**Kick-off: open fiber laser cutter for flat sheet, 3015 size**

Job shops that now send out their laser work want a first machine of their own. They load sheet by crane or by hand and will trade an enclosure for a low price. We plan 300 a year.

**Work**
- Working area 3000 x 1500 mm; 7000 N of sheet spread over it.
- The nozzle lifts at least 100 mm over the table.
- Rapid travel 60 m/min along and across, at 0.7 g.
- Position within 0.1 mm a metre, repeat within 0.03 mm.
- Two shifts a day, without daily greasing. Slag and offcuts come out at floor level by hand.

**Must fit**
- Cutting heads up to 3.5 kg. The 1.5 kW source comes with its fiber and QBH plug; the fiber bears a bend radius of 150 mm moving and 100 mm at rest.
- Source, chiller and blower stand beside the machine. The blower (3 kW) draws 20 mbar through a 200 mm hose, and should draw mainly where the machine cuts.
- Supply 380 V three-phase, 8 kW with the blower, without source and chiller.
- An operator's station that can be moved, with a VESA 100 screen.

**Limits**
- Floor space 5.0 x 2.6 m without the operator's station; mass 3000 kg.
- Workshop at 5 to 40 °C, with metal dust, fume and hot slag.
- EN 60204-1 for the electrics; ISO 13854 finger gaps at the moving parts. The site provides a fenced, laser-safe area.
- The head must not drop when power fails.

**Cost**
Build cost at most 13,000 euro, without source, chiller and blower.

**Shop**
We are an ordinary machine builder with machining, fabrication, finishing and assembly. Foundries, moulders, extruders, heat treaters, board assemblers and the usual catalogue houses are within reach.

The designer's answer:

**What has to move**

The floor space settles the layout. A table that carries the sheet under a fixed bridge needs 3000 mm of sheet plus 3000 mm of travel, 6 m in all, and we have 5 m. So the sheet lies still and a gantry runs over it. A carriage crosses the gantry and a short slide lifts the head.

I budget 240 kg for the gantry with all it carries, and 48 kg for carriage and slide. At 0.7 g that is 240 x 6.9 = 1650 N along the bed and 330 N across it.

**Racks for the long axes**

A ball screw along the bed would be about 3.5 m long. With a 36 mm root, one end fixed and one supported, it whirls at 15.1 x 36 / 3500² x 10⁷ = 440 rpm. At 40 mm lead that is 18 m/min, far short of 60. Helical racks have no such limit.

A 24-tooth, module 2 helical pinion feeds 160 mm a turn. Behind a 5:1 reducer one motor turn gives 32 mm, so 2000 rpm gives 64 m/min. A 10:1 reducer would stop at 32.

One drive at one side would yaw the gantry: 1650 N x 0.93 m = 1530 N m, or about 2.6 kN sideways on each of four guide blocks, in two pairs 300 mm apart. So each side has its own 1.5 kW servo.

| Axis | Needed at 0.7 g | Rated | Peak |
|---|---|---|---|
| Along, two motors | 1650 N | 2 x 1.34 kN | 2 x 4.0 kN |
| Across, 1 kW | 330 N | 0.9 kN | 2.7 kN |
| Lift, 400 W, with 3.5 kg more head | 242 N | 0.72 kN | 2.1 kN |

The margin also has to turn the rotors. At peak a reducer gives 21.5 x 5 x 0.95 = 102 N m, within its 110. All three rack drives share one reducer, pinion and slotted aluminium plate, which serves the cost. A jack screw sets the mesh.

**A bed that stays straight**

Cast side beams with 20 mm walls would weigh about 570 kg more than steel tube of 8 and 10 mm. On a machine of about 2500 kg that breaks the 3000 kg limit, and a 4.2 m pattern costs money too. The bed is therefore welded from S235 tube: 150 x 200 x 10 above, 150 x 100 x 8 below, with posts and four pairs of cross members.

Welding distorts it, so it is stress-relieved at 600 °C before milling. Pads for rails and racks then get their seats and shoulders in one clamping. Nothing plated goes into the furnace; rivet nuts are set after painting.

**The table under 7000 N**

The slats are 3 mm steel, drop into four slotted combs and are renewed when burnt. With the whole load at the middle of one upper cross member (100 x 150 x 8, 1680 mm span), the stress is 2940 N m / 150 cm³ = 20 MPa.

The combs are the weak link, since only 28 mm of their height is left under the slots. An inner comb takes 7000 x 460/1500 = 2150 N over 3 m, or 0.72 N/mm, and the slats' own weight adds 0.12. Over the 1030 mm between cross members that makes 111 N m and about 170 MPa, against a yield of 235. The sag lies between 1.3 mm with held ends and 6.4 mm with free ones. The head's height sensor follows it.

**Slag down, fume out**

Three bays of hoppers, sloped at about 45 degrees, drop slag into six wheeled trays that roll out under the skirts. A duct runs down the middle. In each bay an air cylinder slides a saddle off two ports, so the blower draws from a third of the table.

The two open ports give 42,000 mm² and the outlet 30,000, so the ports do not throttle the flow. At 20 mbar the 3 mm duct roof sees about 12 MPa. A loose roof over each damper sheds slag, and loose shields cover the two cross members that lie under the beam's path.

**One extrusion for the gantry beam**

A 200 x 120 x 6 steel tube weighs 59 kg at this length. It needs three seat strips welded on, then stress relief. An aluminium 6063 extrusion of 190 x 122 mm weighs about 53 kg and brings seats and shoulders with it, with 1.5 mm of stock to mill. At 300 machines we use over 600 m a year, which carries the die.

Counting only its floor and roof, 500 N at mid-span bends it by 500 x 1932³ / (48 x 69,000 x 13.9 x 10⁶) = 0.08 mm.

**The short lift**

Here a 16 x 10 ball screw is right: it is short, and 3000 rpm gives 30 m/min. It would run back under the head's weight, so the motor has a brake. Holding 14.5 kg takes 142 N x 10 mm / 2π = 0.23 N m, and the brake gives 1.3. Base, slide and nut block are milled 6061, because they carry rails and bores that must agree.

**Ends of travel**

From 1 m/s the drives should stop the gantry in 22 mm. That takes 22.7 m/s² x 240 kg = 5.5 kN, and the two motors' rotors act like some 120 kg more, which makes 8.2 kN. The motors' peak is 8.0 kN, so by this sum the stop falls short, and each millisecond of delay costs another millimetre. Friction helps, but there is no margin. Before release the controller must slow the gantry ahead of the ends, or switches and buffers need more room; then the stop is to be tested. The buffers stand 24 mm past the travel, for a late stop or lost torque. Whether they take the 180 J of a run at full speed is still to be worked out. Inductive switches sense the flank of a passing guide block, so nothing can strike them. Each side homes on its own switch, which squares the gantry.

**Covers without press tools**

At 300 sets a year press tools for so many different covers do not pay. Skirts, nose, housings and chain trays are 2 mm DC01, laser-cut, folded and powder-coated; ducts and hoppers are 3 mm S235. Most folds have an inside radius of one thickness. Captive nuts serve where the sheet is too thin to tap.

**Fiber, cables and oil**

Three drag chains with radii of 190, 170 and 175 mm carry everything to the head. The fiber's lanes in them bend at 175 mm or more. The first chain lies outside the left skirt, which costs width but keeps it away from slag.

Bellows cover the long rails. A pump meters oil to all twelve guide blocks, three racks and the ball nut, so nobody greases daily.

The electrical panel sits behind the front door, in a cabinet kept over shop pressure by a filter fan. A stop shuts the gas, drops the laser enable and closes the brake at once; torque goes 0.5 s later.

Bought: guides, racks, reducers, servos, screw, head, chains, bellows, switchgear, pneumatics.

**Room for fingers**

Fingers need 25 mm beside the moving parts. Set close, the first chain would pass the left rail at 17 mm and the carriage's cover the oil pump's bracket at 15 mm, so chain and pump stand further out. The tall skirt brackets narrow to 28 mm beside the gantry's feet. At 36 mm they would leave 19 mm to the feet and 4 mm to the guards under them. The side plates of the nose's step end 85 mm ahead of the gantry's foremost place, since beside the feet they would leave 4 mm.

**A console that stands**

The console weighs about 66 kg and must stand a push of a fifth of its weight, 66 x 9.81 / 5 = 129 N, at the top of the monitor from any side. On a track of 370 mm about 75 N would tip it. Its castors therefore stand 640 mm apart, across and in depth. With the wheels swivelled inward the nearest edge is still about 303 mm from the centre of mass, which makes 647 N x 303 / 1402 = 140 N. That is only 8% over, on estimated masses, so the first console is to be tipped; if it falls short, its base needs heavier bar.

**Building and servicing it**

1. Weld, relieve, paint and mill the bed, then level it on six feet.
2. Fit dampers, slats, panels, Y rails and racks.
3. Set the gantry's two seats on their blocks, mesh their drives and add the motors, then dowel the beam on.
4. Fit the carriage with its drive, then the lift unit.
5. Fit chains, cables, covers, skirts and trays.

The end housings and a lid on the carriage come off over the servos with the servo cables in place.

**Check against the brief**

- Working area: met, 3000 x 1500 mm.
- 7000 N spread over the table: met, about 170 MPa in the combs. The same load on a short thick plate is not covered.
- Nozzle lift: met, 118 mm over the slats.
- 60 m/min: met, 64 at rated motor speed. 0.7 g: the force is there; to be tested.
- Accuracy and repeatability: to be tested. At the pinion 0.03 mm is 4 arcminutes, mesh included, so the reducer's play must be specified. At 40 °C the aluminium beam may outgrow a steel sheet by up to 0.23 mm a metre from 20 °C; the cross axis needs a temperature correction, which isn't in the model yet.
- Head of 3.5 kg (even with 3.5 kg more, 242 N of the lift's 720), QBH plug, fiber bends (175 mm moving, 100 at rest), 200 mm hose, VESA 100, operator's station on castors: met.
- Draught at the cut: to be tested.
- Greasing: none daily while the pump's 1.5 L last; the dose, and with it the refill interval, is to be set. Scrap removal: met, with trays 134 mm high under skirts at 140.
- Power: to be tested. Nameplate outputs add up to 3.0 + 4.4 + 0.24 = 7.6 kW before losses, so 8 kW holds only if the servos seldom give full power together. Their mean load must be worked out, and capped by the controller if it is too high. The lift's drive and the 24 V supply take 230 V, so the buyer must be asked for a neutral.
- Floor space: met, about 4510 x 2314 mm over door knobs and chain tray.
- Mass: about 2500 kg, to be weighed.
- Temperature and dust: to be tested. The lift has covers and a spatter guard but no bellows, which must be added if dust gets in.
- EN 60204-1: stop circuit designed to it; to be tested.
- Finger gaps: met, with at least 25 mm, at the end housings, between the first chain and the left rail, at the oil pump's bracket, the skirt brackets and the side plates of the nose's step. Missed at many other places, such as these: the gantry's feet pass the skirts' top edges at 21 mm, or 9 mm at the front end of travel, where the rails slope down, and the jack blocks on the feet pass them at 11 mm. Each must be opened to 25 mm or screened before release. For that the drives on the feet or the side covers have to be laid out anew, which the model doesn't have. Until then the fence must cover them.
- Head held without power: met.
- Cost: not costed; parts and hours must be added up against the 13,000 euro before release. Tube bed, shared drives, catalogue parts and untooled sheet serve it.

One more weak spot: the shelf for the cross chain sags about 3 mm. It needs folded edges or a brace, which the model lacks so far.

design.py (build123d, millimetres) builds the pieces and their assembly, and ends with product, the parts list, where each made piece names the folder of its shop programs. Its other words: bodies: what moves as one, the first standing still; joins: how the copies of a body hold; joints: a tree, each at 0 in the pose drawn; loops: pins that close a linkage; couples: gears, screws, belts and cables; cables: drawn only; order: each copy with the way it comes from, and how far; show: about six seconds of the product at work; beside: lies by the product; slings: cloth or cord fast to two bodies; carries: the load of its use; yearly: how many are made in a year; spec: the ratings, loads, sizes and flows of such a product; aside: pushed off its place meanwhile; drives: what moves each axis; tools: tool points with their payload; unit: two parts of one bought reducer or screw; tolerances: datums, sizes and fits that matter, by piece. Part 1 of 7:

FILE: design.py
"""Open 3015 fiber laser cutting machine: welded bed, rack-driven gantry, ball-screw head slide, console."""

import math
from dataclasses import dataclass, field
from functools import cache

from build123d import *


# ---------------------------------------------------------------- main sizes
# x runs across the bed, y along it from the nose, z up from the floor.
WIDTH, LENGTH, HEIGHT = 2170, 4500, 800
Y_TRAVEL, X_TRAVEL, Z_TRAVEL, FOCUS_TRAVEL = 3000, 1500, 120, 24
GANTRY_FIRST, GANTRY_Y = 650, 3050  # the gantry's front face: at the start of its travel, and as drawn
CARRIAGE_X = -X_TRAVEL / 2
SLAT_TOP, SAMPLE_T = 748, 2
NOZZLE_GAP, NOZZLE_LOW = 1, SLAT_TOP - 2  # over the sheet when cutting; the lowest place, from which it touches the thinnest sheet
Z_DOWN = 50  # how far the head is drawn above its lowest place
SHEET, PLATE = 2, 3  # covers; ducts and panels
LEAD_IN = 0.5
CONSOLE_AT = (-1820, 635)

BED = Location()
GANTRY = Pos(0, GANTRY_Y, 0)
CARRIAGE = GANTRY * Pos(CARRIAGE_X, 0, 0)
CONSOLE = Pos(*CONSOLE_AT, 0)

X, Y, Z = Vector(1, 0, 0), Vector(0, 1, 0), Vector(0, 0, 1)
SIDES = LEFT, RIGHT = -1, 1
CUT = Mode.SUBTRACT
UPRIGHT = (Align.CENTER, Align.CENTER, Align.MIN)
HANGING = (Align.CENTER, Align.CENTER, Align.MAX)
ALONG_Y, TURNED = Rot(0, 0, 90), Rot(0, 0, 180)
AT = {}  # where the copies of each repeated piece stand


# ---------------------------------------------------------------- features
def row(count, pitch, centre=0):
    """Evenly spaced places about a centre."""
    return [centre + (k - (count - 1) / 2) * pitch for k in range(count)]


def about(centre, size):
    """A span about a centre."""
    return centre - size / 2, centre + size / 2


def corners(w, h, x=0, y=0):
    """The four places of a rectangular hole pattern."""
    return [(u, v) for u in about(x, w) for v in about(y, h)]


def rectangle(us, vs):
    """The corners of a rectangle, anticlockwise."""
    return [(us[0], vs[0]), (us[1], vs[0]), (us[1], vs[1]), (us[0], vs[1])]


def seats(way, spots):
    """Places whose z axis points along way."""
    return [Plane(spot, z_dir=way).location for spot in spots]


def on(frames, places):
    """The places, repeated in each frame."""
    return [frame * place for frame in frames for place in places]


def block(xs, ys, zs, mode=Mode.ADD):
    """A box between three spans."""
    with Locations((min(xs), min(ys), min(zs))):
        Box(*(abs(b - a) for a, b in (xs, ys, zs)), align=Align.MIN, mode=mode)


def rods(way, spots, d, length, mode=Mode.ADD):
    """Cylinders that start at the spots."""
    with Locations(*seats(way, spots)):
        Cylinder(d / 2, length, align=UPRIGHT, mode=mode)


def holes(way, spots, d, depth):
    """Holes that start at the spots."""
    rods(way, spots, d, depth, CUT)


def turned(*steps, at=(0, 0), mode=Mode.ADD):
    """Steps (diameter, from, to) about an upright axis."""
    for d, low, high in steps:
        rods(Z, [(*at, low)], d, high - low, mode)


def pilot_bore(d, low, high, at=(0, 0)):
    """An upright bore that takes a pilot, with a lead-in at both mouths."""
    turned((d, low, high), at=at, mode=CUT)
    with Locations(*seats(Z, [(*at, low)]), *seats(-Z, [(*at, high)])):
        Cone(d / 2 + LEAD_IN, d / 2, LEAD_IN, align=UPRIGHT, mode=CUT)


def polyline(points, radii, close=False):
    """Straight lines whose corners have the radii, given by the corner's number."""
    points, path = [Vector(p) for p in points], []
    for k, corner in enumerate(points):
        if radii.get(k):
            back, ahead = (points[k - 1] - corner).normalized(), (points[(k + 1) % len(points)] - corner).normalized()
            half = math.radians(back.get_angle(ahead)) / 2
            reach, sag = radii[k] / math.tan(half), radii[k] / math.sin(half) - radii[k]
            path.append((corner + back * reach, corner + (back + ahead).normalized() * sag, corner + ahead * reach))
        else:
            path.append((corner,))
    edges = []
    for k, here in enumerate(path):
        if len(here) == 3:
            edges.append(Edge.make_three_point_arc(*here))
        following = path[(k + 1) % len(path)][0]
        if (close or k + 1 < len(path)) and (following - here[-1]).length > 1e-6:
            edges.append(Edge.make_line(here[-1], following))
    return Wire(edges)


def outline(points, radii=0):
    """A sketch with straight sides; one radius for all corners, or radii by the corner's number."""
    radii = radii if isinstance(radii, dict) else dict.fromkeys(range(len(points)), radii)
    with BuildSketch() as sketch:
        add(Face(polyline(points, radii, close=True)))
    return sketch.sketch


def beside(points, gap):
    """The polyline that runs parallel, so far to the left."""
    points = [Vector(p) for p in points]
    lefts = [Z.cross(b - a).normalized() for a, b in zip(points, points[1:])]
    moved = [p + (a + b) * (gap / (1 + a.dot(b))) for p, a, b in zip(points, lefts[:1] + lefts, lefts + lefts[-1:])]
    return [(p.X, p.Y) for p in moved]


def folded(points, t=SHEET, radii=None):
    """The section of folded sheet: one face follows the points, the metal lies to their left. Inside radii are t unless given."""
    bends, last = {}, 2 * len(points) - 1
    for k in range(1, len(points) - 1):
        inside = (radii or {}).get(k, t)
        to_left = (Vector(points[k]) - Vector(points[k - 1])).cross(Vector(points[k + 1]) - Vector(points[k])).Z > 0
        bends[k], bends[last - k] = (inside + t, inside) if to_left else (inside, inside + t)
    return outline([*points, *beside(points, t)[::-1]], bends)


def prism(way, sketch, span, mode=Mode.ADD):
    """Extrudes a sketch over a span of X, Y or Z; it is drawn in (y, z), (x, z) or (x, y)."""
    plane = Plane.YZ if way == X else Plane.XZ if way == Y else Plane.XY
    extrude(Pos(way * min(span)) * (plane * sketch), amount=abs(span[1] - span[0]), dir=way, mode=mode)


def layer(plane, sketch, span, mode=Mode.ADD):
    """Extrudes a sketch over a span of a plane's normal."""
    extrude(plane.offset(span[0]) * sketch, amount=span[1] - span[0], dir=plane.z_dir, mode=mode)


def flange(plane, start, end, depth, t=SHEET):
    """Folds a flange up from the edge start-end of a sheet that lies on the plane; the sheet is left of that edge."""
    a, b = plane.from_local_coords(start), plane.from_local_coords(end)
    along = (b - a).normalized()
    outward = along.cross(plane.z_dir)
    section = Plane(a, x_dir=outward, z_dir=outward.cross(plane.z_dir)) * folded([(-t, 0), (2 * t, 0), (2 * t, depth)], t)
    extrude(section, amount=(b - a).length, dir=along)


def pan(plane, us, vs, depths):
    """A rectangular sheet with flanges on its lower, right, upper and left edge; the spans are outside sizes."""
    low, right, high, left = (2 * SHEET if depth else 0 for depth in depths)
    base = rectangle((us[0] + left, us[1] - right), (vs[0] + low, vs[1] - high))
    layer(plane, outline(base), (0, SHEET))
    for k, depth in enumerate(depths):
        if depth:
            flange(plane, base[k], base[(k + 1) % 4], depth)


def tube(w, h, wall, span):
    """Rectangular tube along X, w wide and h high."""
    r = TUBE_CORNER * wall
    prism(X, outline(rectangle(about(0, w), about(0, h)), r), span)
    prism(X, outline(rectangle(about(0, w - 2 * wall), about(0, h - 2 * wall)), r - wall), span, CUT)


def hexagon(across_flats, low, high, mode=Mode.ADD):
    """A hexagon about Z."""
    r = across_flats / math.sqrt(3)
    prism(Z, outline([(r * math.cos(k * math.pi / 3), r * math.sin(k * math.pi / 3)) for k in range(6)]), (low, high), mode)


def handed(side):
    """Mirrors a piece that is drawn for the right side, if it is the left one."""
    if side == LEFT:
        mirror(about=Plane.YZ, mode=Mode.REPLACE)


# ---------------------------------------------------------------- fasteners
TUBE_CORNER = 1.5  # outside radius, in walls
CAP, BUTTON, GRUB = "ISO4762", "ISO7380", "ISO4026"
PITCH = {3: 0.5, 4: 0.7, 5: 0.8, 6: 1, 8: 1.25, 10: 1.5, 12: 1.75, 20: 2.5}
CLEARANCE = {3: 3.4, 4: 4.5, 5: 5.5, 6: 6.6, 8: 9, 10: 11}
COUNTERBORE = {4: 8, 5: 10, 6: 11}
CAP_HEAD = {3: (5.5, 2.5), 4: (7, 3), 5: (8.5, 4), 6: (10, 5), 8: (13, 6), 10: (16, 8)}  # diameter, key
BUTTON_HEAD = {4: (7.6, 2.2, 2.5), 5: (9.5, 2.75, 3), 6: (10.5, 3.3, 4)}  # diameter, height, key
SUNK = 6.5  # depth of a counterbore for M6
CLINCH, RIVET = "CLINCH", "knurled blind rivet nut"  # captive nuts: for sheet; for thin tube and for the finished bed
NUT_HOLE = {CLINCH: {4: 5.4, 5: 6.4, 6: 8.7}, RIVET: {4: 6.1, 5: 7.1, 6: 9.1, 8: 11.1}}
CLINCH_BODY, CLINCH_SHANK = {4: (7.9, 2), 5: (8.7, 2), 6: (11, 4)}, 0.9  # diameter, height
RIVET_NUT_L = {4: 10, 5: 10, 6: 12, 8: 15}  # as set
WASHER_D, WASHER_BORE, WASHER_T = 16, 8.4, 1.6  # ISO 7089 M8


@dataclass
class Screws:
    """A set of like screws: the seats of their heads, in the frame of their sub-assembly."""

    name: str
    standard: str
    d: int
    length: int
    at: list
    frame: Location = field(default_factory=Location)
    nut: str = ""  # the kind of captive nut, where the wall is too thin to tap
    grip: float = SHEET  # from the heads down to that wall
    wall: float = SHEET
    washer: bool = False

    def part_name(self, part):
        return self.name.split(",")[0].replace("screw", part)

    def placed(self):
        screw = make_screw(self.standard, self.d, self.length)
        return [self.frame * seat * screw for seat in self.at]

    def nuts(self):
        face = Pos(0, 0, -self.grip - self.wall) * Rot(180, 0, 0) if self.nut == CLINCH else Pos(0, 0, -self.grip)
        return [self.frame * seat * face * make_captive_nut(self.nut, self.d, self.wall) for seat in self.at]

    def washers(self):
        return [self.frame * seat * Pos(0, 0, -WASHER_T) * make_washer() for seat in self.at]

    def seen_from(self, place):
        return [place.inverse() * self.frame * seat for seat in self.at] if place else self.at


def clear(*sets, of=None):
    """Clearance holes for screws; of is where the piece stands, if it has an origin of its own."""
    for screws in sets:
        with Locations(*screws.seen_from(of)):
            Cylinder(CLEARANCE[screws.d] / 2, screws.length, align=HANGING, mode=CUT)


def sink(*sets, of=None):
    """Counterbored clearance holes."""
    clear(*sets, of=of)
    for screws in sets:
        with Locations(*screws.seen_from(of)):
            Cylinder(COUNTERBORE[screws.d] / 2, 2 * screws.d, align=UPRIGHT, mode=CUT)


def tap(*sets, of=None):
    """Tapped holes: threaded two pitches past the tip, drilled two more."""
    for screws in sets:
        pitch = PITCH[screws.d]
        with Locations(*screws.seen_from(of)):
            Cylinder(screws.d / 2, screws.length + 2 * pitch, align=HANGING, mode=CUT)
            Cylinder(core(screws.d) / 2, screws.length + 4 * pitch, align=HANGING, mode=CUT)


def nut_holes(*sets, of=None):
    """Holes for captive nuts."""
    for screws in sets:
        with Locations(*screws.seen_from(of)):
            Cylinder(NUT_HOLE[screws.nut][screws.d] / 2, screws.grip + screws.wall, align=HANGING, mode=CUT)


def core(d, pitch=None):
    """The tap drill of a thread."""
    return round(d - (pitch or PITCH[d]) + 0.01, 1)


def threads(d, way, spots, length, male=False, pitch=None):
    """The threads of a bought unit."""
    return [{"male": male, "d": d, "pitch": pitch or PITCH[d], "from": list(Vector(p)), "to": list(Vector(p) + way * length)} for p in spots]


@cache
def make_screw(standard, d, length):
    with BuildPart() as screw:
        turned((d, -length, 0))
        if standard == CAP:
            head, key = CAP_HEAD[d]
            turned((head, 0, d))
            hexagon(key, 0.45 * d, d, CUT)
        elif standard == BUTTON:
            head, high, key = BUTTON_HEAD[d]
            with BuildSketch(Plane.XZ):
                Polygon((0, 0), (head / 2, 0), (0.46 * head, 0.4 * high), (0.66 * key, high), (0, high), align=None)
            revolve(axis=Axis.Z)
            hexagon(key, 0.4 * high, high, CUT)
        else:
            hexagon(d / 2, -0.4 * d, 0, CUT)
    return screw.part


@cache
def make_dowel(d, length):
    with BuildPart() as dowel:
        turned((d, 0, length))
        chamfer(dowel.edges().filter_by(GeomType.CIRCLE), d / 10)
    return dowel.part


@cache
def make_nut(d, across_flats, high):
    with BuildPart() as nut:
        hexagon(across_flats, 0, high)
        turned((d, 0, high), mode=CUT)
    return nut.part


@cache
def make_captive_nut(kind, d, wall):
    """A clinch nut stands on the sheet's far face."""
    with BuildPart() as nut:
        if kind == CLINCH:
            body, high = CLINCH_BODY[d]
            turned((body, 0, high), (NUT_HOLE[kind][d], -CLINCH_SHANK, 0))
            turned((d, -CLINCH_SHANK, high), mode=CUT)
        else:
            turned((NUT_HOLE[kind][d], -RIVET_NUT_L[d], 0))
            turned((CLEARANCE[d], -wall, 0), (d, -RIVET_NUT_L[d], 0), mode=CUT)
    return nut.part


@cache
def make_washer():
    with BuildPart() as washer:
        turned((WASHER_D, 0, WASHER_T))
        turned((WASHER_BORE, 0, WASHER_T), mode=CUT)
    return washer.part


STANDOFF_D, STANDOFF_THREAD, STUD_NECK = 20, 15, 3


@cache
def make_standoff(length):
    """A welded boss, tapped M6."""
    with BuildPart() as standoff:
        turned((STANDOFF_D, -length, 0))
        turned((6, -STANDOFF_THREAD, 0), (core(6), -STANDOFF_THREAD - 3, 0), mode=CUT)
    return standoff.part


@cache
def make_weld_stud():
    """An eye lies between its flange and its nut; stud, nut and toothed washer as one body"""
    with BuildPart() as stud:
        turned((12, 0, 1), (6, 1, 13))
        hexagon(10, 2 * STUD_NECK, 2 * STUD_NECK + 5)
    return stud.part


# ---------------------------------------------------------------- guides, racks and servo drives
@dataclass(frozen=True)
class Guide:
    """A size of profile rail with its square ball block, to ISO 12090."""

    width: float
    height: float
    pitch: int
    screw: int
    sunk: float
    block_w: int
    block_l: int
    block_top: int
    block_gap: float
    pattern: int
    thread_depth: int

    @property
    def seat(self):
        return self.height - self.sunk

    @property
    def block_holes(self):
        return [(u, v, self.block_top) for u, v in corners(self.pattern, self.pattern)]

    @property
    def steel_l(self):
        """The block without its end caps."""
        return 0.72 * self.block_l

    def section(self, play=0):
        w, h, waist = self.width / 2 + play, self.height + play, self.width / 8
        half = [(w, 0), (w, 0.25 * h), (w - waist, 0.4 * h), (w - waist, 0.6 * h), (w, 0.75 * h), (w, 0.92 * h), (w - waist / 2, h)]
        return outline(half + [(-u, v) for u, v in half[::-1]])


GUIDE_30 = Guide(28, 26, 80, 8, 12, 60, 97, 45, 6, 40, 10)
GUIDE_25 = Guide(23, 22, 60, 6, 9, 48, 84, 40, 5.5, 35, 8)
GUIDE_15 = Guide(15, 15, 60, 4, 5.5, 34, 61, 28, 4.5, 26, 5)
RAIL_PLAY = 0.08

MODULE, PINION_TEETH, FEED_PER_TURN, REDUCTION = 2, 24, 160, 5
TOOTH_PITCH = FEED_PER_TURN / PINION_TEETH
PINION_R = FEED_PER_TURN / (2 * math.pi)
HELIX = math.acos(MODULE * math.pi / TOOTH_PITCH)
FLANK = math.atan(math.tan(math.radians(20)) / math.cos(HELIX))
BACKLASH = 0.3  # drawn wider than the set play
RACK, RACK_BACK, RACK_HOLE, RACK_PITCH, RACK_SUNK = 24, 22, 14, 125, 7  # back and holes lie so far behind the pitch line
RACK_DROP = 37  # from the reducer's flange down to the top of the rack
PINION_Z = (-RACK_DROP - RACK + 1, -RACK_DROP + 2)

SHAFT_D, SHAFT_L, KEY_W, KEY_TOP = 22, 48, 6, 13.5  # DIN 6885 key
REDUCER_D, REDUCER_L, REDUCER_PILOT, REDUCER_CIRCLE = 112, 115, 80, 100
MOTOR_FLANGE, MOTOR_PILOT, MOTOR_CIRCLE, FLANGE_T = 130, 110, 145, 12
Y_MOTOR_L, X_MOTOR_L = 185, 165
POWER_UP, ENCODER_DOWN, GLAND_L = 55, 22, 16  # a servo's two cable glands: above its flange, below its end
DRIVE_PLATE, DRIVE_PLATE_SCREWS, MESH_SLIDE = (168, 100, 12), corners(148, 60), 4
OIL_WAY, RACK_OIL = 5.5, (60, -PINION_R)  # a hole for an oil tube, and its place in the drive plate, over the rack's teeth
JACK, JACK_GAP, JACK_PITCH, JACK_SUNK = (40, 14, 12), 5, 26, 5.5
REDUCER_HOLES = corners(*[REDUCER_CIRCLE / math.sqrt(2)] * 2)
MOTOR_HOLES = corners(*[MOTOR_CIRCLE / math.sqrt(2)] * 2)
JACK_AT = Pos(0, DRIVE_PLATE[1] / 2 + JACK_GAP + JACK[1] / 2, -DRIVE_PLATE[2])


def drive_screws(axis, frames, sub_assembly):
    """The screws of rack drives. A drive's frame lies in the reducer's flange, with the rack toward its -y."""
    def screws(name, standard, d, length, places, **more):
        return Screws(f"{axis} {name}", standard, d, length, on(frames, places), sub_assembly, **more)

    return (
        screws("reducer screw, thread lock", CAP, 6, 16, seats(-Z, [(*p, SUNK - DRIVE_PLATE[2]) for p in REDUCER_HOLES])),
        screws("pinion screw, thread lock", CAP, 8, 30, seats(-Z, [(0, 0, PINION_Z[0])])),
        screws("drive plate screw", CAP, 8, 30, seats(Z, [(*p, WASHER_T) for p in DRIVE_PLATE_SCREWS]), washer=True),
        screws("motor screw, thread lock", CAP, 8, 25, seats(Z, [(*p, REDUCER_L + FLANGE_T) for p in MOTOR_HOLES])),
        screws("jack block screw", CAP, 5, 16, on([JACK_AT], seats(Z, [(x, 0, JACK[2] - JACK_SUNK) for x in about(0, JACK_PITCH)]))),
        screws("jack screw, nylon patch", GRUB, 6, 20, seats(Y, [(0, DRIVE_PLATE[1] / 2 + 20, -DRIVE_PLATE[2] / 2)])),
    )


def in_mesh(drive, rack):
    """The drive's frame, turned so that its pinion meshes with the rack."""
    return drive * Rot(0, 0, -math.degrees((rack.inverse() * drive).position.X / PINION_R))


@cache
def make_rail(guide, count):
    with BuildPart() as rail:
        prism(X, guide.section(), about(0, count * guide.pitch))
        holes(Z, [(x, 0, 0) for x in row(count, guide.pitch)], CLEARANCE[guide.screw], guide.height)
        holes(Z, [(x, 0, guide.seat) for x in row(count, guide.pitch)], CAP_HEAD[guide.screw][0] + 1, guide.sunk)
    return rail.part


@cache
def make_guide_block(guide):
    with BuildPart() as carriage:
        block(about(0, guide.steel_l), about(0, guide.block_w), (guide.block_gap, guide.block_top))
        block(about(0, guide.block_l), about(0, guide.block_w - 2), (guide.block_gap, guide.block_top - 1))  # end caps with wipers
        prism(X, guide.section(RAIL_PLAY), about(0, guide.block_l), CUT)
        holes(-Z, guide.block_holes, guide.screw, guide.thread_depth)
    return carriage.part


@cache
def make_rack(count):
    """Helical rack along X, its pitch line on the axis, a tooth gap in the middle."""
    length, lean = count * RACK_PITCH, RACK * math.tan(HELIX)
    root, tip = -1.25 * MODULE, MODULE
    gaps = row(2 * int(length / TOOTH_PITCH / 2) + 5, TOOTH_PITCH, -lean / 2)
    teeth = [(x + s * (TOOTH_PITCH / 4 + y * math.tan(FLANK)), y) for x in gaps for s, y in ((-1, tip), (-1, root), (1, root), (1, tip))]
    cutter = outline([(teeth[0][0], 2 * tip), *teeth, (teeth[-1][0], 2 * tip)])
    with BuildPart() as rack:
        block(about(0, length), (-RACK_BACK, tip), (0, RACK))
        holes(Z, [(x, -RACK_HOLE, 0) for x in row(count, RACK_PITCH)], CLEARANCE[6], RACK)
        holes(Z, [(x, -RACK_HOLE, RACK - RACK_SUNK) for x in row(count, RACK_PITCH)], COUNTERBORE[6], RACK_SUNK)
        extrude(Pos(-lean, 0, -RACK) * cutter, amount=3 * math.hypot(RACK, lean), dir=Vector(lean, 0, RACK).normalized(), mode=CUT)
    return rack.part


@cache
def make_pinion():
    """Helical pinion on a keyed hub, in its drive's frame."""
    def involute(r):
        angle = math.acos(min(PINION_R * math.cos(FLANK) / r, 1))
        return math.tan(angle) - angle

    def flank(tooth, r, side):
        half = (TOOTH_PITCH / 2 - BACKLASH) / (2 * PINION_R) + involute(PINION_R) - involute(r)
        angle = 2 * math.pi * tooth / PINION_TEETH + side * half + twist * (PINION_Z[0] + RACK_DROP + RACK / 2)
        return r * math.cos(angle), r * math.sin(angle)

    twist, face = math.tan(HELIX) / PINION_R, PINION_Z[1] - PINION_Z[0]
    radii = (PINION_R - 1.25 * MODULE, PINION_R, PINION_R + MODULE)
    teeth = [flank(k, r, side) for k in range(PINION_TEETH) for side in SIDES for r in radii[::-side]]
    with BuildPart() as pinion:
        section = (Pos(0, 0, PINION_Z[0]) * outline(teeth)).face()
        add(Solid.extrude_linear_with_rotation(section, (0, 0, PINION_Z[0]), (0, 0, face), math.degrees(twist * face)))
        turned((40, PINION_Z[1], -14))
        turned((SHAFT_D + 0.02, -SHAFT_L - 1, 0), (CLEARANCE[8], PINION_Z[0], 0), mode=CUT)
        block((0, KEY_TOP + 0.3), about(0, KEY_W + 0.02), (-SHAFT_L - 1, 0), CUT)
    return pinion.part


@cache
def make_reducer_case():
    with BuildPart() as case:
        turned((REDUCER_PILOT - 0.04, -10, 0), (REDUCER_D, 0, 20), (REDUCER_D - 18, 20, REDUCER_L - 20))
        prism(Z, outline(rectangle(*[about(0, MOTOR_FLANGE)] * 2), 10), (REDUCER_L - 20, REDUCER_L))
        turned((30.1, -10, 20), (70, 20, 52), (45, 52, REDUCER_L), (MOTOR_PILOT + 0.04, REDUCER_L - 6, REDUCER_L), mode=CUT)
        holes(Z, [(*p, 0) for p in REDUCER_HOLES], 6, 14)
        holes(-Z, [(*p, REDUCER_L) for p in MOTOR_HOLES], 8, 17)
    return case.part


@cache
def make_reducer_output():
    """Planet carrier with the keyed output shaft; its planets and bearings are inside the unit."""
    with BuildPart() as output:
        turned((SHAFT_D, -SHAFT_L, -14), (30, -14, 20.1), (69, 20.1, 50))
        block((0, KEY_TOP), about(0, KEY_W), (-SHAFT_L + 2, -18))
        turned((8, -SHAFT_L, -SHAFT_L + 21), (18, 28, 50), mode=CUT)
    return output.part


@cache
def make_reducer_input():
    """Sun shaft with the clamp hub for the motor's shaft."""
    with BuildPart() as hub:
        turned((17.8, 29, 54), (44.9, 54, REDUCER_L - 15))
        turned((SHAFT_D, REDUCER_L - 56, REDUCER_L), mode=CUT)
    return hub.part


@cache
def make_servo_case(size, length, pilot, circle, shaft, screw):
    """An AC servo on its flange: stator housing, two cable glands toward -y."""
    half, notch, flange_t = size / 2, circle / math.sqrt(8) - 1.1 * screw, FLANGE_T if size > 100 else 8
    quarter = [(half, -notch), (half, notch), (notch, notch)]
    body = [point for k in range(4) for u, v in quarter for point in [((u, v), (-v, u), (-u, -v), (v, -u))[k]]]
    with BuildPart() as case:
        prism(Z, outline(rectangle(*[about(0, size)] * 2), size / 13), (0, flange_t))
        prism(Z, outline(body, size / 30), (flange_t, length))
        turned((pilot - 0.02, -3, 0))
        rods(-Y, [(0, -half, POWER_UP), (0, -half, length - ENCODER_DOWN)], size / 6 + 2, GLAND_L)
        turned((shaft + 0.1, -3, length - 12), (0.56 * size, 22, 0.68 * length), mode=CUT)
        holes(Z, [(*p, 0) for p in corners(*[circle / math.sqrt(2)] * 2)], CLEARANCE[screw], flange_t)
    return case.part


@cache
def make_servo_rotor(size, length, shaft, reach):
    with BuildPart() as rotor:
        turned((shaft, -reach, length - 13), (0.56 * size - 1, 22.1, 0.68 * length - 0.1))
    return rotor.part


@cache
def make_drive_plate():
    """Carries a reducer, and slides in its slots to set the mesh."""
    length, width, t = DRIVE_PLATE
    with BuildPart() as plate:
        prism(Z, outline(rectangle(about(0, length), about(0, width)), 5), (-t, 0))
        with BuildSketch():
            with Locations(*DRIVE_PLATE_SCREWS):
                SlotCenterToCenter(MESH_SLIDE, CLEARANCE[8], rotation=90)
        extrude(amount=-t, mode=CUT)
        pilot_bore(REDUCER_PILOT, -t, 0)
        turned((OIL_WAY, -t, 0), at=RACK_OIL, mode=CUT)
        holes(Z, [(*p, -t) for p in REDUCER_HOLES], CLEARANCE[6], t)
        holes(Z, [(*p, -t) for p in REDUCER_HOLES], COUNTERBORE[6], SUNK)
    return plate.part


@cache
def make_jack_block():
    length, width, high = JACK
    with BuildPart() as jack:
        block(about(0, length), about(0, width), (0, high))
        holes(Z, [(x, 0, 0) for x in about(0, JACK_PITCH)], CLEARANCE[5], high)
        holes(-Z, [(x, 0, high) for x in about(0, JACK_PITCH)], COUNTERBORE[5], JACK_SUNK)
        holes(Y, [(0, -width / 2, high / 2)], 6, width)
    return jack.part


# ---------------------------------------------------------------- buffers, switches, bellows, drag chains
# Past the end of travel the limit switch trips first. A switch senses the flank of a passing guide block, so nothing can strike it.
TRIP_GAP, SENSE_GAP, Y_BUFFER_GAP, X_BUFFER_GAP, Z_BUFFER_GAP = 1.5, 2, 24, 20, 3
Y_BUFFER, X_BUFFER = (50, 60, 10, 20), (32, 40, 8, 12)  # diameter, length, thread, its length; they give by 60 %
SWITCH, SWITCH_HOLES, SWITCH_SLIDE = (28, 12, 18), about(0, 16), 3
CLOTH = 1.5


def switch_screws(name, switches, frame=BED):
    return Screws(name, CAP, 3, 25, on(switches, [Pos(x, 0, SWITCH[2]) for x in SWITCH_HOLES]), frame)


@cache
def make_buffer(d, length, thread, stud):
    with BuildPart() as buffer:
        turned((d, 0, length), (thread, -stud, 0))
        fillet(buffer.edges().sort_by(Axis.Z)[-1], d / 8)
    return buffer.part


@cache
def make_limit_switch():
    """It lies along the travel; its slots set where it trips."""
    length, width, high = SWITCH
    with BuildPart() as switch:
        block(about(0, length), about(0, width), (0, high))
        with BuildSketch():
            with Locations(*[(x, 0) for x in SWITCH_HOLES]):
                SlotCenterToCenter(SWITCH_SLIDE, CLEARANCE[3])
        extrude(amount=high, mode=CUT)
    return switch.part


@cache
def make_bellows(width, high, fold, length, pleats):
    """Pleated way cover along X, open below; its folds lie the flatter, the further it is drawn out."""
    depth = math.sqrt(fold ** 2 - (length / (2 * pleats)) ** 2)

    def rib(k):
        sunk = 0 if k % 2 else depth
        w, h = width / 2 - sunk, high - sunk
        inner = [(CLOTH - w, 0), (CLOTH - w, h - CLOTH), (w - CLOTH, h - CLOTH), (w - CLOTH, 0)]
        return Plane.YZ.offset(k * length / (2 * pleats)) * outline([(w, 0), (w, h), (-w, h), (-w, 0), *inner])

    with BuildPart() as bellows:
        loft([rib(k).face() for k in range(2 * pleats + 1)], ruled=True, clean=False)
    return bellows.part


@dataclass(frozen=True)
class Chain:
    """A drag chain. Its bend lies about Z; both runs go toward +x, the moving one at +y."""

    width: int
    thick: int
    radius: int
    pitch: int
    moving: float
    fixed: float
    wall: int = 10
    bar: int = 3

    @property
    def end_holes(self):
        return [(self.moving - u, w) for u in (12, 32) for w in about(0, self.width - self.wall)]

    def at(self, s):
        """The place of a link, so far along from the moving end; its y points out of the loop."""
        bend = min(max(s - self.moving, 0), math.pi * self.radius)
        straight = self.moving - s if s < self.moving else self.moving + bend - s
        return Rot(0, 0, math.degrees(bend / self.radius)) * Pos(straight, self.radius)


CONNECTOR_L, CONNECTOR_CHEEK, CONNECTOR_FLOOR, CHAIN_PLAY = 60, 10, 2.5, 0.5


@cache
def make_chain(chain, through=False):
    """Side links and cross bars as one body that rides with the moving end"""
    whole, r, half = chain.moving + math.pi * chain.radius + chain.fixed, chain.radius, chain.thick / 2
    count = round(whole / chain.pitch)
    step = whole / count
    with BuildPart() as links:
        with BuildSketch() as wall:
            add(outline([(chain.moving, r + half), (-r - half, r + half), (-r - half, -r - half), (chain.fixed, -r - half),
                         (chain.fixed, half - r), (half - r, half - r), (half - r, r - half), (chain.moving, r - half)],
                        {1: r + half, 2: r + half, 5: r - half, 6: r - half}))
            with Locations(*[chain.at(k * step) * Pos(0, half) for k in range(1, count)]):
                Rectangle(chain.thick / 5, chain.thick / 5, rotation=45, mode=CUT)
        for w in about(0, chain.width - chain.wall):
            prism(Z, wall.sketch, about(w, chain.wall))
        with Locations(*[chain.at((k + 0.5) * step) * Pos(0, v) for k in range(count) for v in about(0, chain.thick - chain.bar - 2)]):
            Box(0.9 * step, chain.bar, chain.width - chain.wall)
        holes(Y, [(u, r - half, w) for u, w in chain.end_holes], CLEARANCE[5] if through else 5, chain.thick)
    return links.part


def connector_holes(chain):
    """In the cheeks of a chain's fixed end, which lies on z = 0 along X."""
    return [(0, y, 0) for y in about(0, chain.width + 2 * CHAIN_PLAY + CONNECTOR_CHEEK)]


@cache
def make_chain_end(chain):
    """The fixed end bracket. The last link snaps onto pivots in its cheeks, which are left off"""
    inside = chain.width + 2 * CHAIN_PLAY
    with BuildPart() as end:
        block(about(0, CONNECTOR_L), about(0, inside + 2 * CONNECTOR_CHEEK), (0, chain.thick))
        block(about(0, CONNECTOR_L), about(0, inside), (CONNECTOR_FLOOR, chain.thick), CUT)
        holes(Z, connector_holes(chain), 5, 14)
    return end.part


# ---------------------------------------------------------------- panel fittings
PANEL_PITCH, PANEL_NUT, BUTTON_D, FITTING_L, GROMMET_T = 1.5, 5, 22, 20, 1.5


@cache
def make_fitting(thread, head, high, bore=0):
    """A threaded panel fitting with a hexagon collar; the panel's face is at z = 0."""
    with BuildPart() as fitting:
        hexagon(head + 3, 0, 5)
        turned((thread, -FITTING_L, 0), (head, 5, high))
        if bore:
            turned((bore, -FITTING_L, high), mode=CUT)
    return fitting.part


@cache
def make_button(head, high):
    """A 22 mm operator with its contact block."""
    with BuildPart() as button:
        turned((29, 0, 5), (18, 5, high), (head, high - 9 if head > 29 else 5, high), (BUTTON_D, -FITTING_L, 0), (19, -42, -FITTING_L))
        fillet(button.edges().sort_by(Axis.Z)[-1], head / 8)
    return button.part


@cache
def make_grommet(w, h, radius, wall):
    """Lines an opening of this size; the wall's face is at z = 0. The lip that snaps out behind the wall is left off"""
    def ring(out):
        with BuildSketch() as sketch:
            if 2 * radius == w:
                Circle(radius + out)
            else:
                RectangleRounded(w + 2 * out, h + 2 * out, radius + out)
        return sketch.sketch

    with BuildPart() as grommet:
        prism(Z, ring(2 * GROMMET_T), (0, GROMMET_T))
        prism(Z, ring(0), (-wall - GROMMET_T, 0))
        prism(Z, ring(-GROMMET_T), (-wall - GROMMET_T, GROMMET_T), CUT)
    return grommet.part


def under(places, t=SHEET):
    """Where the nuts of panel fittings stand."""
    return [place * Pos(0, 0, -t - PANEL_NUT) for place in places]


def pierce(places, thread, t=SHEET):
    """Holes for panel fittings."""
    with Locations(*places):
        Cylinder((thread + 0.4) / 2, t, align=HANGING, mode=CUT)


# ---------------------------------------------------------------- bed: welded tube frame
# The frame is welded, stress-relieved at 600 C, and then milled in one clamping: both rail seats, both rack seats and their reference shoulders.
# The switch pads are drilled in that clamping too, so that the switches keep their gap to the guide blocks.
RAIL_X, RAIL_Z, PAD_STOCK, SHOULDER = 875, 695, 5, 3
RAIL_PAD, RACK_PAD = (50, 30), (20, 45)  # bar sizes
RAIL_PADS, RACK_PADS = 2, 5  # a pad is laid in so many lengths, end to end, each of which the mill can reach
RAIL_LEDGE, RACK_LEDGE = 17, 3.5  # the widths of their shoulders, which lie side by side with 1 mm for the bars' tolerance
BED_TOP, BED_BOTTOM, BED_Y = RAIL_Z + PAD_STOCK - RAIL_PAD[1], 150, (222, 4400)
RACK_Z = BED_TOP + RACK_PAD[1] - PAD_STOCK
PINION_X = 958
RACK_X = PINION_X - PINION_R
BEAM_X = 915
UPPER_BEAM, LOWER_BEAM, POST = (150, 200, 10), (150, 100, 8), (100, 150, 8)
UPPER_CROSS, LOWER_CROSS = (100, 150, 8), (100, 100, 8)
BEAM_IN, BEAM_OUT = about(BEAM_X, UPPER_BEAM[0])
UPPER_Z, LOWER_Z, LOWER_TOP = BED_TOP - UPPER_BEAM[1] / 2, BED_BOTTOM + LOWER_BEAM[1] / 2, BED_BOTTOM + LOWER_BEAM[1]
BED_L, BED_MID, POST_L = BED_Y[1] - BED_Y[0], sum(BED_Y) / 2, BED_TOP - UPPER_BEAM[1] - LOWER_TOP
BAY, BAY_MID = 1130, 2145
CROSS_Y, BAY_Y, POST_Y = row(4, BAY, BAY_MID), row(3, BAY, BAY_MID), row(7, BAY / 2, BAY_MID)
CROSS_TOP = BED_TOP - 30
CROSS_Z, BAY_HALF = CROSS_TOP - UPPER_CROSS[1] / 2, (BAY - UPPER_CROSS[0]) / 2
PANEL_HOLE_X, COVER_HOLE, VENT_D = (-650, -250, 250, 650), 90, 6.5
CAP_T, CAP_TOP, LOWER_CAP_T = 20, 759, 5
FOOT_X, FOOT_Y, FOOT_PLATE, FOOT_REACH = 1010, (270, 1860, 4020), (160, 100, 20), 30
FOOT_D, FOOT_H, FOOT_STUD, FOOT_NUT = 140, 30, 20, (30, 18)
Y_RAIL_HOLES, Y_RACK_HOLES = 44, 25
GANTRY_L, Y_DRIVE_Y = 420, 305  # the seat's foot, and the pinion's place on it
Y_BLOCK_Y = about(GANTRY_L / 2, 300)
Y_RAIL_MID = GANTRY_FIRST + (Y_TRAVEL + GANTRY_L) / 2
Y_RACK_MID = GANTRY_FIRST + Y_TRAVEL / 2 + Y_DRIVE_Y
STOP_W, STRIKER_W, STOP_T, Y_STOP_TOP, Y_BUFFER_Z = 50, 40, 25, 738, 712
Y_SWITCH_X, Y_SWITCH_Z, SWITCH_PAD = RAIL_X + GUIDE_30.block_w / 2 + SENSE_GAP + SWITCH[1] / 2, 705, (30, 12)
Y_TRIP = Y_BLOCK_Y[0] - GUIDE_30.steel_l / 2 - TRIP_GAP  # from the foot's end
Y_ENDS = ((GANTRY_FIRST, Y), (GANTRY_FIRST + Y_TRAVEL + GANTRY_L, -Y))  # where the foot ends, and the way back from there
Y_SENSORS = [(LEFT, *Y_ENDS[0]), (LEFT, *Y_ENDS[1]), (RIGHT, *Y_ENDS[0])]  # each side homes on its own sensor, which squares the gantry
RAIL_EDGE, RACK_EDGE = GUIDE_30.width / 2, RACK_HOLE - RACK_BACK  # the reference faces, from the rows of screws
RAIL_PAD_Y = (RAIL_EDGE + RAIL_LEDGE - RAIL_PAD[0], RAIL_EDGE + RAIL_LEDGE)
RACK_PAD_Y = (RACK_EDGE - RACK_LEDGE, RACK_EDGE - RACK_LEDGE + RACK_PAD[0])


def facing(side):
    """Lays a piece along the bed with its +y toward that side."""
    return Rot(0, 0, -90 * side)


AT["Upper beam"] = [Pos(s * BEAM_X, BED_MID, UPPER_Z) * facing(s) for s in SIDES]
AT["Lower beam"] = [Pos(s * BEAM_X, BED_MID, LOWER_Z) * facing(s) for s in SIDES]
AT["Post"] = [Pos(s * BEAM_X, y, LOWER_TOP) * ALONG_Y * Rot(0, -90, 0) for s in SIDES for y in POST_Y]
AT["Upper cross member"] = [Pos(0, y, CROSS_Z) * Rot(0, 0, 180 * (y > BAY_MID)) for y in CROSS_Y]
AT["Lower cross member"] = [Pos(0, y, LOWER_Z) * Rot(0, 0, 180 * (y > BAY_MID)) for y in CROSS_Y]
BEAM_ENDS = [Pos(s * BEAM_X, y, 0) * Rot(0, 0, turn) for s in SIDES for y, turn in zip(BED_Y, (180, 0))]
AT["Upper beam cap"] = AT["Lower beam cap"] = BEAM_ENDS
AT["Foot plate"] = [Pos(s * FOOT_X, y, BED_BOTTOM) * Rot(0, 0, 90 - 90 * s) for s in SIDES for y in FOOT_Y]
AT["Levelling foot"] = [Pos(s * FOOT_X, y, 0) for s in SIDES for y in FOOT_Y]
AT["Foot lock nut"] = [Pos(s * FOOT_X, y, BED_BOTTOM - FOOT_PLATE[2] - FOOT_NUT[1]) for s in SIDES for y in FOOT_Y]
AT["Y rail"] = [Pos(s * RAIL_X, Y_RAIL_MID, RAIL_Z) * facing(s) for s in SIDES]
AT["Y rack"] = [Pos(s * RACK_X, Y_RACK_MID, RACK_Z) * facing(s) for s in SIDES]
RAIL_PAD_L, RACK_PAD_L = Y_RAIL_HOLES * GUIDE_30.pitch / RAIL_PADS, Y_RACK_HOLES * RACK_PITCH / RACK_PADS
AT["Rail pad"] = on(AT["Y rail"], [Pos(x, 0) for x in row(RAIL_PADS, RAIL_PAD_L)])
AT["Rack pad"] = on(AT["Y rack"], [Pos(x, -RACK_HOLE) for x in row(RACK_PADS, RACK_PAD_L)])
AT["Y stop"] = [Pos(s * PINION_X, y - way.Y * (Y_BUFFER_GAP + Y_BUFFER[1] + STOP_T / 2), 0) for s in SIDES for y, way in Y_ENDS]
AT["Y buffer"] = [seats(way, [(s * PINION_X, y - way.Y * (Y_BUFFER_GAP + Y_BUFFER[1]), Y_BUFFER_Z)])[0] for s in SIDES for y, way in Y_ENDS]
AT["Y limit switch"] = AT["Switch pad"] = [Pos(s * Y_SWITCH_X, y + way.Y * Y_TRIP, Y_SWITCH_Z) * ALONG_Y for s, y, way in Y_SENSORS]
Y_SWITCH_SCREWS = switch_screws("Y switch screw", AT["Y limit switch"])
Y_RAIL_SCREWS = Screws("Y rail screw", CAP, 8, 30, on(AT["Y rail"], [Pos(x, 0, GUIDE_30.seat) for x in row(Y_RAIL_HOLES, GUIDE_30.pitch)]))
Y_RACK_SCREWS = Screws("Y rack screw", CAP, 6, 30, on(AT["Y rack"], [Pos(x, -RACK_HOLE, RACK - RACK_SUNK) for x in row(Y_RACK_HOLES, RACK_PITCH)]))
NOSE_SCREWS, REAR_COVER_SCREWS = (
    Screws(name, BUTTON, 6, 12, [seat for s in SIDES for seat in seats(s * X, [(s * (BEAM_OUT + SHEET), y, z) for z in (LOWER_Z, UPPER_Z)])])
    for name, y in (("Nose screw", BED_Y[0] + COVER_HOLE), ("Rear cover screw", BED_Y[1] - COVER_HOLE)))


@cache
def make_side_beam(section):
    with BuildPart() as beam:
        tube(*section, about(0, BED_L))
        holes(-Y, [(x, section[0] / 2, 0) for x in about(0, BED_L - 2 * COVER_HOLE)], NOSE_SCREWS.d, section[2])
    return beam.part


@cache
def make_post():
    with BuildPart() as post:
        tube(*POST, (0, POST_L))
        holes(-Z, [(POST_L / 2, 0, POST[1] / 2)], VENT_D, POST[2])
    return post.part


@cache
def make_cross_member(section):
    """Its holes vent it for welding, and place the panels' bosses."""
    with BuildPart() as cross:
        tube(*section, (-BEAM_IN, BEAM_IN))
        holes(Y, [(x, -section[0] / 2, 0) for x in PANEL_HOLE_X], VENT_D, section[2])
    return cross.part


@cache
def make_upper_beam_cap():
    """Closes the beam and carries the bellows' fixed frame."""
    with BuildPart() as cap:
        prism(Y, outline(rectangle(about(0, UPPER_BEAM[0]), (BED_TOP - UPPER_BEAM[1], CAP_TOP))), (0, CAP_T))
        for end in BEAM_ENDS[:2]:  # drilled for both ends of the bed
            tap(Y_BELLOWS_SCREWS, of=end)
    return cap.part


@cache
def make_lower_beam_cap():
    with BuildPart() as cap:
        prism(Y, outline(rectangle(about(0, LOWER_BEAM[0]), (BED_BOTTOM, LOWER_TOP)), TUBE_CORNER * LOWER_BEAM[2]), (0, LOWER_CAP_T))
    return cap.part


@cache
def make_foot_plate():
    length, width, t = FOOT_PLATE
    with BuildPart() as plate:
        prism(Z, outline(rectangle((FOOT_REACH - length, FOOT_REACH), about(0, width)), 10), (-t, 0))
        turned((FOOT_STUD, -t, 0), mode=CUT)
    return plate.part


@cache
def make_levelling_foot():
    with BuildPart() as foot:
        with BuildSketch(Plane.XZ):
            Polygon((0, 0), (FOOT_D / 2, 0), (FOOT_D / 2, FOOT_H / 2), (FOOT_D / 2 - 12, FOOT_H), (25, FOOT_H + 8), (0, FOOT_H + 8), align=None)
        revolve(axis=Axis.Z)
        turned((FOOT_STUD, FOOT_H, BED_BOTTOM + 25))
        hexagon(FOOT_NUT[0], FOOT_H, FOOT_H + 20)  # flats and lock nut are reached under the skirt
    return foot.part


@cache
def make_rail_pad():
    """The rail is pushed against its shoulder, then screwed down."""
    span = about(0, RAIL_PAD_L)
    with BuildPart() as pad:
        block(span, RAIL_PAD_Y, (PAD_STOCK - RAIL_PAD[1], SHOULDER))
        block(span, (RAIL_PAD_Y[0], RAIL_EDGE), (0, SHOULDER), CUT)
        tap(Y_RAIL_SCREWS, of=AT["Rail pad"][0])
    return pad.part


@cache
def make_rack_pad():
    """Its shoulder backs the rack against the pinion's thrust."""
    span = about(0, RACK_PAD_L)
    with BuildPart() as pad:
        block(span, RACK_PAD_Y, (PAD_STOCK - RACK_PAD[1], SHOULDER))
        block(span, (RACK_EDGE, RACK_PAD_Y[1]), (0, SHOULDER), CUT)
        tap(Y_RACK_SCREWS, of=AT["Rack pad"][0])
    return pad.part


@cache
def make_y_stop():
    with BuildPart() as stop:
        block(about(0, STOP_W), about(0, STOP_T), (BED_TOP, Y_STOP_TOP))
        holes(Y, [(0, -STOP_T / 2, Y_BUFFER_Z)], Y_BUFFER[2], STOP_T)
    return stop.part


@cache
def make_switch_pad():
    with BuildPart() as pad:
        block(about(0, SWITCH_PAD[0]), about(0, SWITCH_PAD[1]), (BED_TOP - Y_SWITCH_Z, 0))
        tap(Y_SWITCH_SCREWS, of=AT["Switch pad"][0])
    return pad.part


# ---------------------------------------------------------------- hoppers, fume duct, dampers and scrap trays
DUCT_W, DUCT_H, DUCT_LIP, OUTLET_D, OUTLET_WALL, OUTLET_WAY = 270, 220, 5, 200, 2, 260
DUCT_FLOOR = LOWER_TOP + PLATE
DUCT_TOP, OUTLET_Z = DUCT_FLOOR + DUCT_H, DUCT_FLOOR + DUCT_H / 2
PORT_L, PORT_Z = 170, (315, 440)
DAMPER_L, DAMPER_BOTTOM, DAMPER_PLAY, DAMPER_LIFT, DAMPER_STROKE = 210, 300, 1, 0.5, 200
DAMPER_TOP = DUCT_TOP + DAMPER_LIFT + SHEET
LUG, ROD_D, ROD_Z = (40, 5, 40), 10, DUCT_TOP + 24
BARREL_Y, BARREL_W, BARREL_BORE, BARREL_FOOT = (-430, -150), 40, 25, 6
BARREL_HOLES = [(-28, BARREL_Y[0] + 10), (28, BARREL_Y[1] - 10)]
RIDGE_W, RIDGE_EAVES, CLEAT_T = DUCT_W + 8, 479, 5
RIDGE_TOP = RIDGE_EAVES + RIDGE_W / 2
HOPPER_Z, HOPPER_IN, HOPPER_MOUTH, HOPPER_GAP, HOPPER_EDGE = (265, 625), DUCT_W / 2 + 7, (500, 150), 2.3, 28
HIP_LIFT, HIP_OUT, HIP_TOP, CHUTE_TOP = 1, 160, 624, 262.8
TRAY_X, TRAY_W, TRAY_Z, TRAY_PLAY, TRAY_GUIDE, TRAY_STOP = (11, 991), 340, (20, 134), 3, 50, (20, 30)
WHEEL_D, WHEEL_W, WHEEL_IN, WHEEL_STUD, WHEEL_NUT = 80, 20, 90, (8, 12), (13, 6.8)
HANDLE, HANDLE_D, HANDLE_Z = (120, 45), 10, 100
TROUGH_X, TROUGH_H = (-836, -714), 70

BAYS = [Pos(0, y, 0) for y in BAY_Y]


def hopper_wall(low, high, other):
    """The plane of a hopper wall's inner face: two corners of its lower edge and one of its upper edge."""
    along = (Vector(high) - Vector(low)).normalized()
    normal = along.cross(Vector(other) - Vector(low)).normalized()
    return Plane(low, x_dir=along, z_dir=normal if normal.Z < 0 else -normal)


def hopper_corner(x, y, upper):
    """A corner of the right hopper: x is 0 at the duct and 1 outboard, y is -1 or 1."""
    outer = (BEAM_IN - PLATE, BAY_HALF - HOPPER_GAP) if upper else HOPPER_MOUTH
    return Vector(outer[0] if x else HOPPER_IN, y * outer[1], HOPPER_Z[upper])


def both_hands(wall):
    """The places of a flat plate on the right, and of the same plate turned over on the left."""
    back = wall.offset(PLATE).origin
    return [wall.location, Plane((-back.X, back.Y, back.Z), x_dir=-X, z_dir=-wall.z_dir).location]


HOPPER_END = [hopper_corner(0, 1, 0), hopper_corner(1, 1, 0), hopper_corner(1, 1, 1), hopper_corner(0, 1, 1)]
END_WALL = hopper_wall(*HOPPER_END[:3])
HIP_SEAT = END_WALL.offset(-HIP_LIFT)
HALF_BAYS = on(BAYS, [BED, TURNED])
AT["Hopper end"], AT["Ridge hip"] = on(HALF_BAYS, both_hands(END_WALL)), on(HALF_BAYS, both_hands(HIP_SEAT.offset(-PLATE)))
AT["Duct section"] = AT["Ridge"] = AT["Damper"] = AT["Damper lug"] = AT["Damper cylinder"] = AT["Damper rod"] = BAYS
AT["Hopper floor"] = AT["Tray stop"] = AT["Cable trough"] = BAYS
AT["Hopper side"] = AT["Ridge cleat"] = AT["Chute"] = AT["Scrap tray"] = AT["Tray handle"] = HALF_BAYS
TRAY_AXLES = [seat for s in SIDES for seat in seats(s * Y, [(x, s * TRAY_W / 2, WHEEL_D / 2) for x in (TRAY_X[0] + WHEEL_IN, TRAY_X[1] - WHEEL_IN)])]
AT["Tray wheel"] = on(HALF_BAYS, TRAY_AXLES)
AT["Tray wheel nut"] = [wheel * Pos(0, 0, -SHEET - WHEEL_NUT[1]) for wheel in AT["Tray wheel"]]
CYLINDER_SCREWS = Screws("Cylinder screw", CAP, 5, 16, on(BAYS, [Pos(*p, DUCT_TOP + BARREL_FOOT) for p in BARREL_HOLES]), BED, RIVET, BARREL_FOOT, PLATE)


@cache
def make_hopper_end():
    with BuildPart() as wall:
        prism(Z, outline([END_WALL.to_local_coords(p) for p in HOPPER_END]), (0, PLATE))
    return wall.part


@cache
def make_hopper_side():
    """Its upturned edge lies against the upper beam."""
    low, high = hopper_corner(1, 1, 0), hopper_corner(1, 1, 1)
    slope = Plane((low.X, 0, low.Z), x_dir=(high.X - low.X, 0, high.Z - low.Z), z_dir=(low.Z - high.Z, 0, high.X - low.X))
    run, wide = slope.to_local_coords(high).X, high.Y - 10
    with BuildPart() as wall:
        prism(Y, folded([(high.X, high.Z + HOPPER_EDGE), (high.X, high.Z), (low.X, low.Z)], PLATE), about(0, 2 * wide))
        for s in SIDES:
            taper = [(0, s * low.Y), (run * (wide - low.Y) / (high.Y - low.Y), s * wide), (0, s * wide)]
            layer(slope, outline(taper), about(0, 4 * PLATE), CUT)
    return wall.part


def make_duct_floor():
    with BuildPart() as floor:
        prism(Z, outline(rectangle(about(0, DUCT_W + 2 * DUCT_LIP), (CROSS_Y[0] - 10, CROSS_Y[-1] + 10))), (LOWER_TOP, DUCT_FLOOR))
    return floor.part


@cache
def make_duct_section():
    """One bay of the duct, with a port into each hopper."""
    half = DUCT_W / 2
    with BuildPart() as duct:
        prism(Y, folded([(half, DUCT_FLOOR), (half, DUCT_TOP), (-half, DUCT_TOP), (-half, DUCT_FLOOR)], PLATE), about(0, BAY))
        prism(X, outline(rectangle(about(0, PORT_L), PORT_Z), 15), (-half, half), CUT)
        nut_holes(CYLINDER_SCREWS, of=BAYS[0])
    return duct.part


def make_duct_cap(rear):
    y = CROSS_Y[-1] if rear else CROSS_Y[0] - PLATE
    with BuildPart() as cap:
        prism(Y, outline(rectangle(about(0, DUCT_W), (DUCT_FLOOR, DUCT_TOP))), (y, y + PLATE))
        if rear:
            holes(Y, [(0, y, OUTLET_Z)], OUTLET_D - 2 * OUTLET_WALL, PLATE)
    return cap.part


def make_fume_outlet():
    """Takes a 200 mm hose, which goes on through the wide opening of the rear cover, with its clamp."""
    start = CROSS_Y[-1] + PLATE
    with BuildPart() as outlet:
        rods(Y, [(0, start, OUTLET_Z)], OUTLET_D, LENGTH - start)
        holes(Y, [(0, start, OUTLET_Z)], OUTLET_D - 2 * OUTLET_WALL, LENGTH - start)
    return outlet.part


@cache
def make_damper():
    """A saddle that slides on the duct and shuts both ports of its bay."""
    half = DUCT_W / 2 + DAMPER_PLAY + SHEET
    with BuildPart() as damper:
        prism(Y, folded([(half, DAMPER_BOTTOM), (half, DAMPER_TOP), (-half, DAMPER_TOP), (-half, DAMPER_BOTTOM)]), about(0, DAMPER_L))
    return damper.part


LUG_Y, ROD_NUT, ROD_PITCH = 10 - DAMPER_L / 2, (16, 5), 1.25
AT["Damper rod nut"] = on(BAYS, seats(Y, [(0, y, ROD_Z) for y in (LUG_Y - ROD_NUT[1], LUG_Y + LUG[1])]))


@cache
def make_damper_lug():
    with BuildPart() as lug:
        prism(Y, outline(rectangle(about(0, LUG[0]), (DAMPER_TOP, DAMPER_TOP + LUG[2])), {2: 8, 3: 8}), (LUG_Y, LUG_Y + LUG[1]))
        holes(Y, [(0, LUG_Y, ROD_Z)], CLEARANCE[ROD_D], LUG[1])
    return lug.part

@cache
def make_damper_cylinder():
    with BuildPart() as barrel:
        prism(Y, outline(rectangle(about(0, BARREL_W), (DUCT_TOP, ROD_Z + BARREL_W / 2)), {2: 6, 3: 6}), BARREL_Y)
        for _, y in BARREL_HOLES:
            block(about(0, BARREL_W + 32), about(y, 20), (DUCT_TOP, DUCT_TOP + BARREL_FOOT))
        holes(Y, [(0, BARREL_Y[0] + 20, ROD_Z)], BARREL_BORE, DAMPER_STROKE + 20)
        holes(-Y, [(0, BARREL_Y[1], ROD_Z)], ROD_D + 0.1, 60)
        clear(CYLINDER_SCREWS, of=BAYS[0])
    return barrel.part


@cache
def make_damper_rod():
    with BuildPart() as rod:
        rods(Y, [(0, BARREL_Y[0] + 20, ROD_Z)], BARREL_BORE - 0.1, 20)
        rods(Y, [(0, BARREL_Y[0] + 20, ROD_Z)], ROD_D, LUG_Y + 15 - BARREL_Y[0] - 20)
    return rod.part


@cache
def make_ridge():
    """A roof that sheds slag off the damper; it lifts off."""
    with BuildPart() as ridge:
        prism(Y, folded([(-RIDGE_W / 2, RIDGE_EAVES), (0, RIDGE_TOP), (RIDGE_W / 2, RIDGE_EAVES)], PLATE), about(0, 2 * BAY_HALF - 2))
    return ridge.part


@cache
def make_ridge_hip():
    """Welded on the ridge, it laps the hopper's end wall and turns the slag of the ridge's end into the hopper."""
    def spot(x, z):
        origin, normal = HIP_SEAT.origin, HIP_SEAT.z_dir
        return HIP_SEAT.to_local_coords(Vector(x, origin.Y - (z - origin.Z) * normal.Z / normal.Y, z))

    crest, eaves = RIDGE_TOP + PLATE * math.sqrt(2), RIDGE_EAVES + PLATE / math.sqrt(2)
    corners_ = [(PLATE, crest - PLATE), (crest - eaves, eaves), (HIP_OUT, eaves), (HIP_OUT, HIP_TOP), (PLATE, HIP_TOP)]
    with BuildPart() as hip:
        prism(Z, outline([spot(*p) for p in corners_]), (0, PLATE))
    return hip.part


@cache
def make_ridge_cleat():
    foot, flat = RIDGE_W / 2 - 30, 10
    with BuildPart() as cleat:
        prism(Y, outline([(-foot, RIDGE_TOP - foot - 15), (foot, RIDGE_TOP - foot - 15), (foot, RIDGE_TOP - foot), (flat, RIDGE_TOP - flat),
                          (-flat, RIDGE_TOP - flat), (-foot, RIDGE_TOP - foot)]), (BAY_HALF - CLEAT_T, BAY_HALF))
    return cleat.part
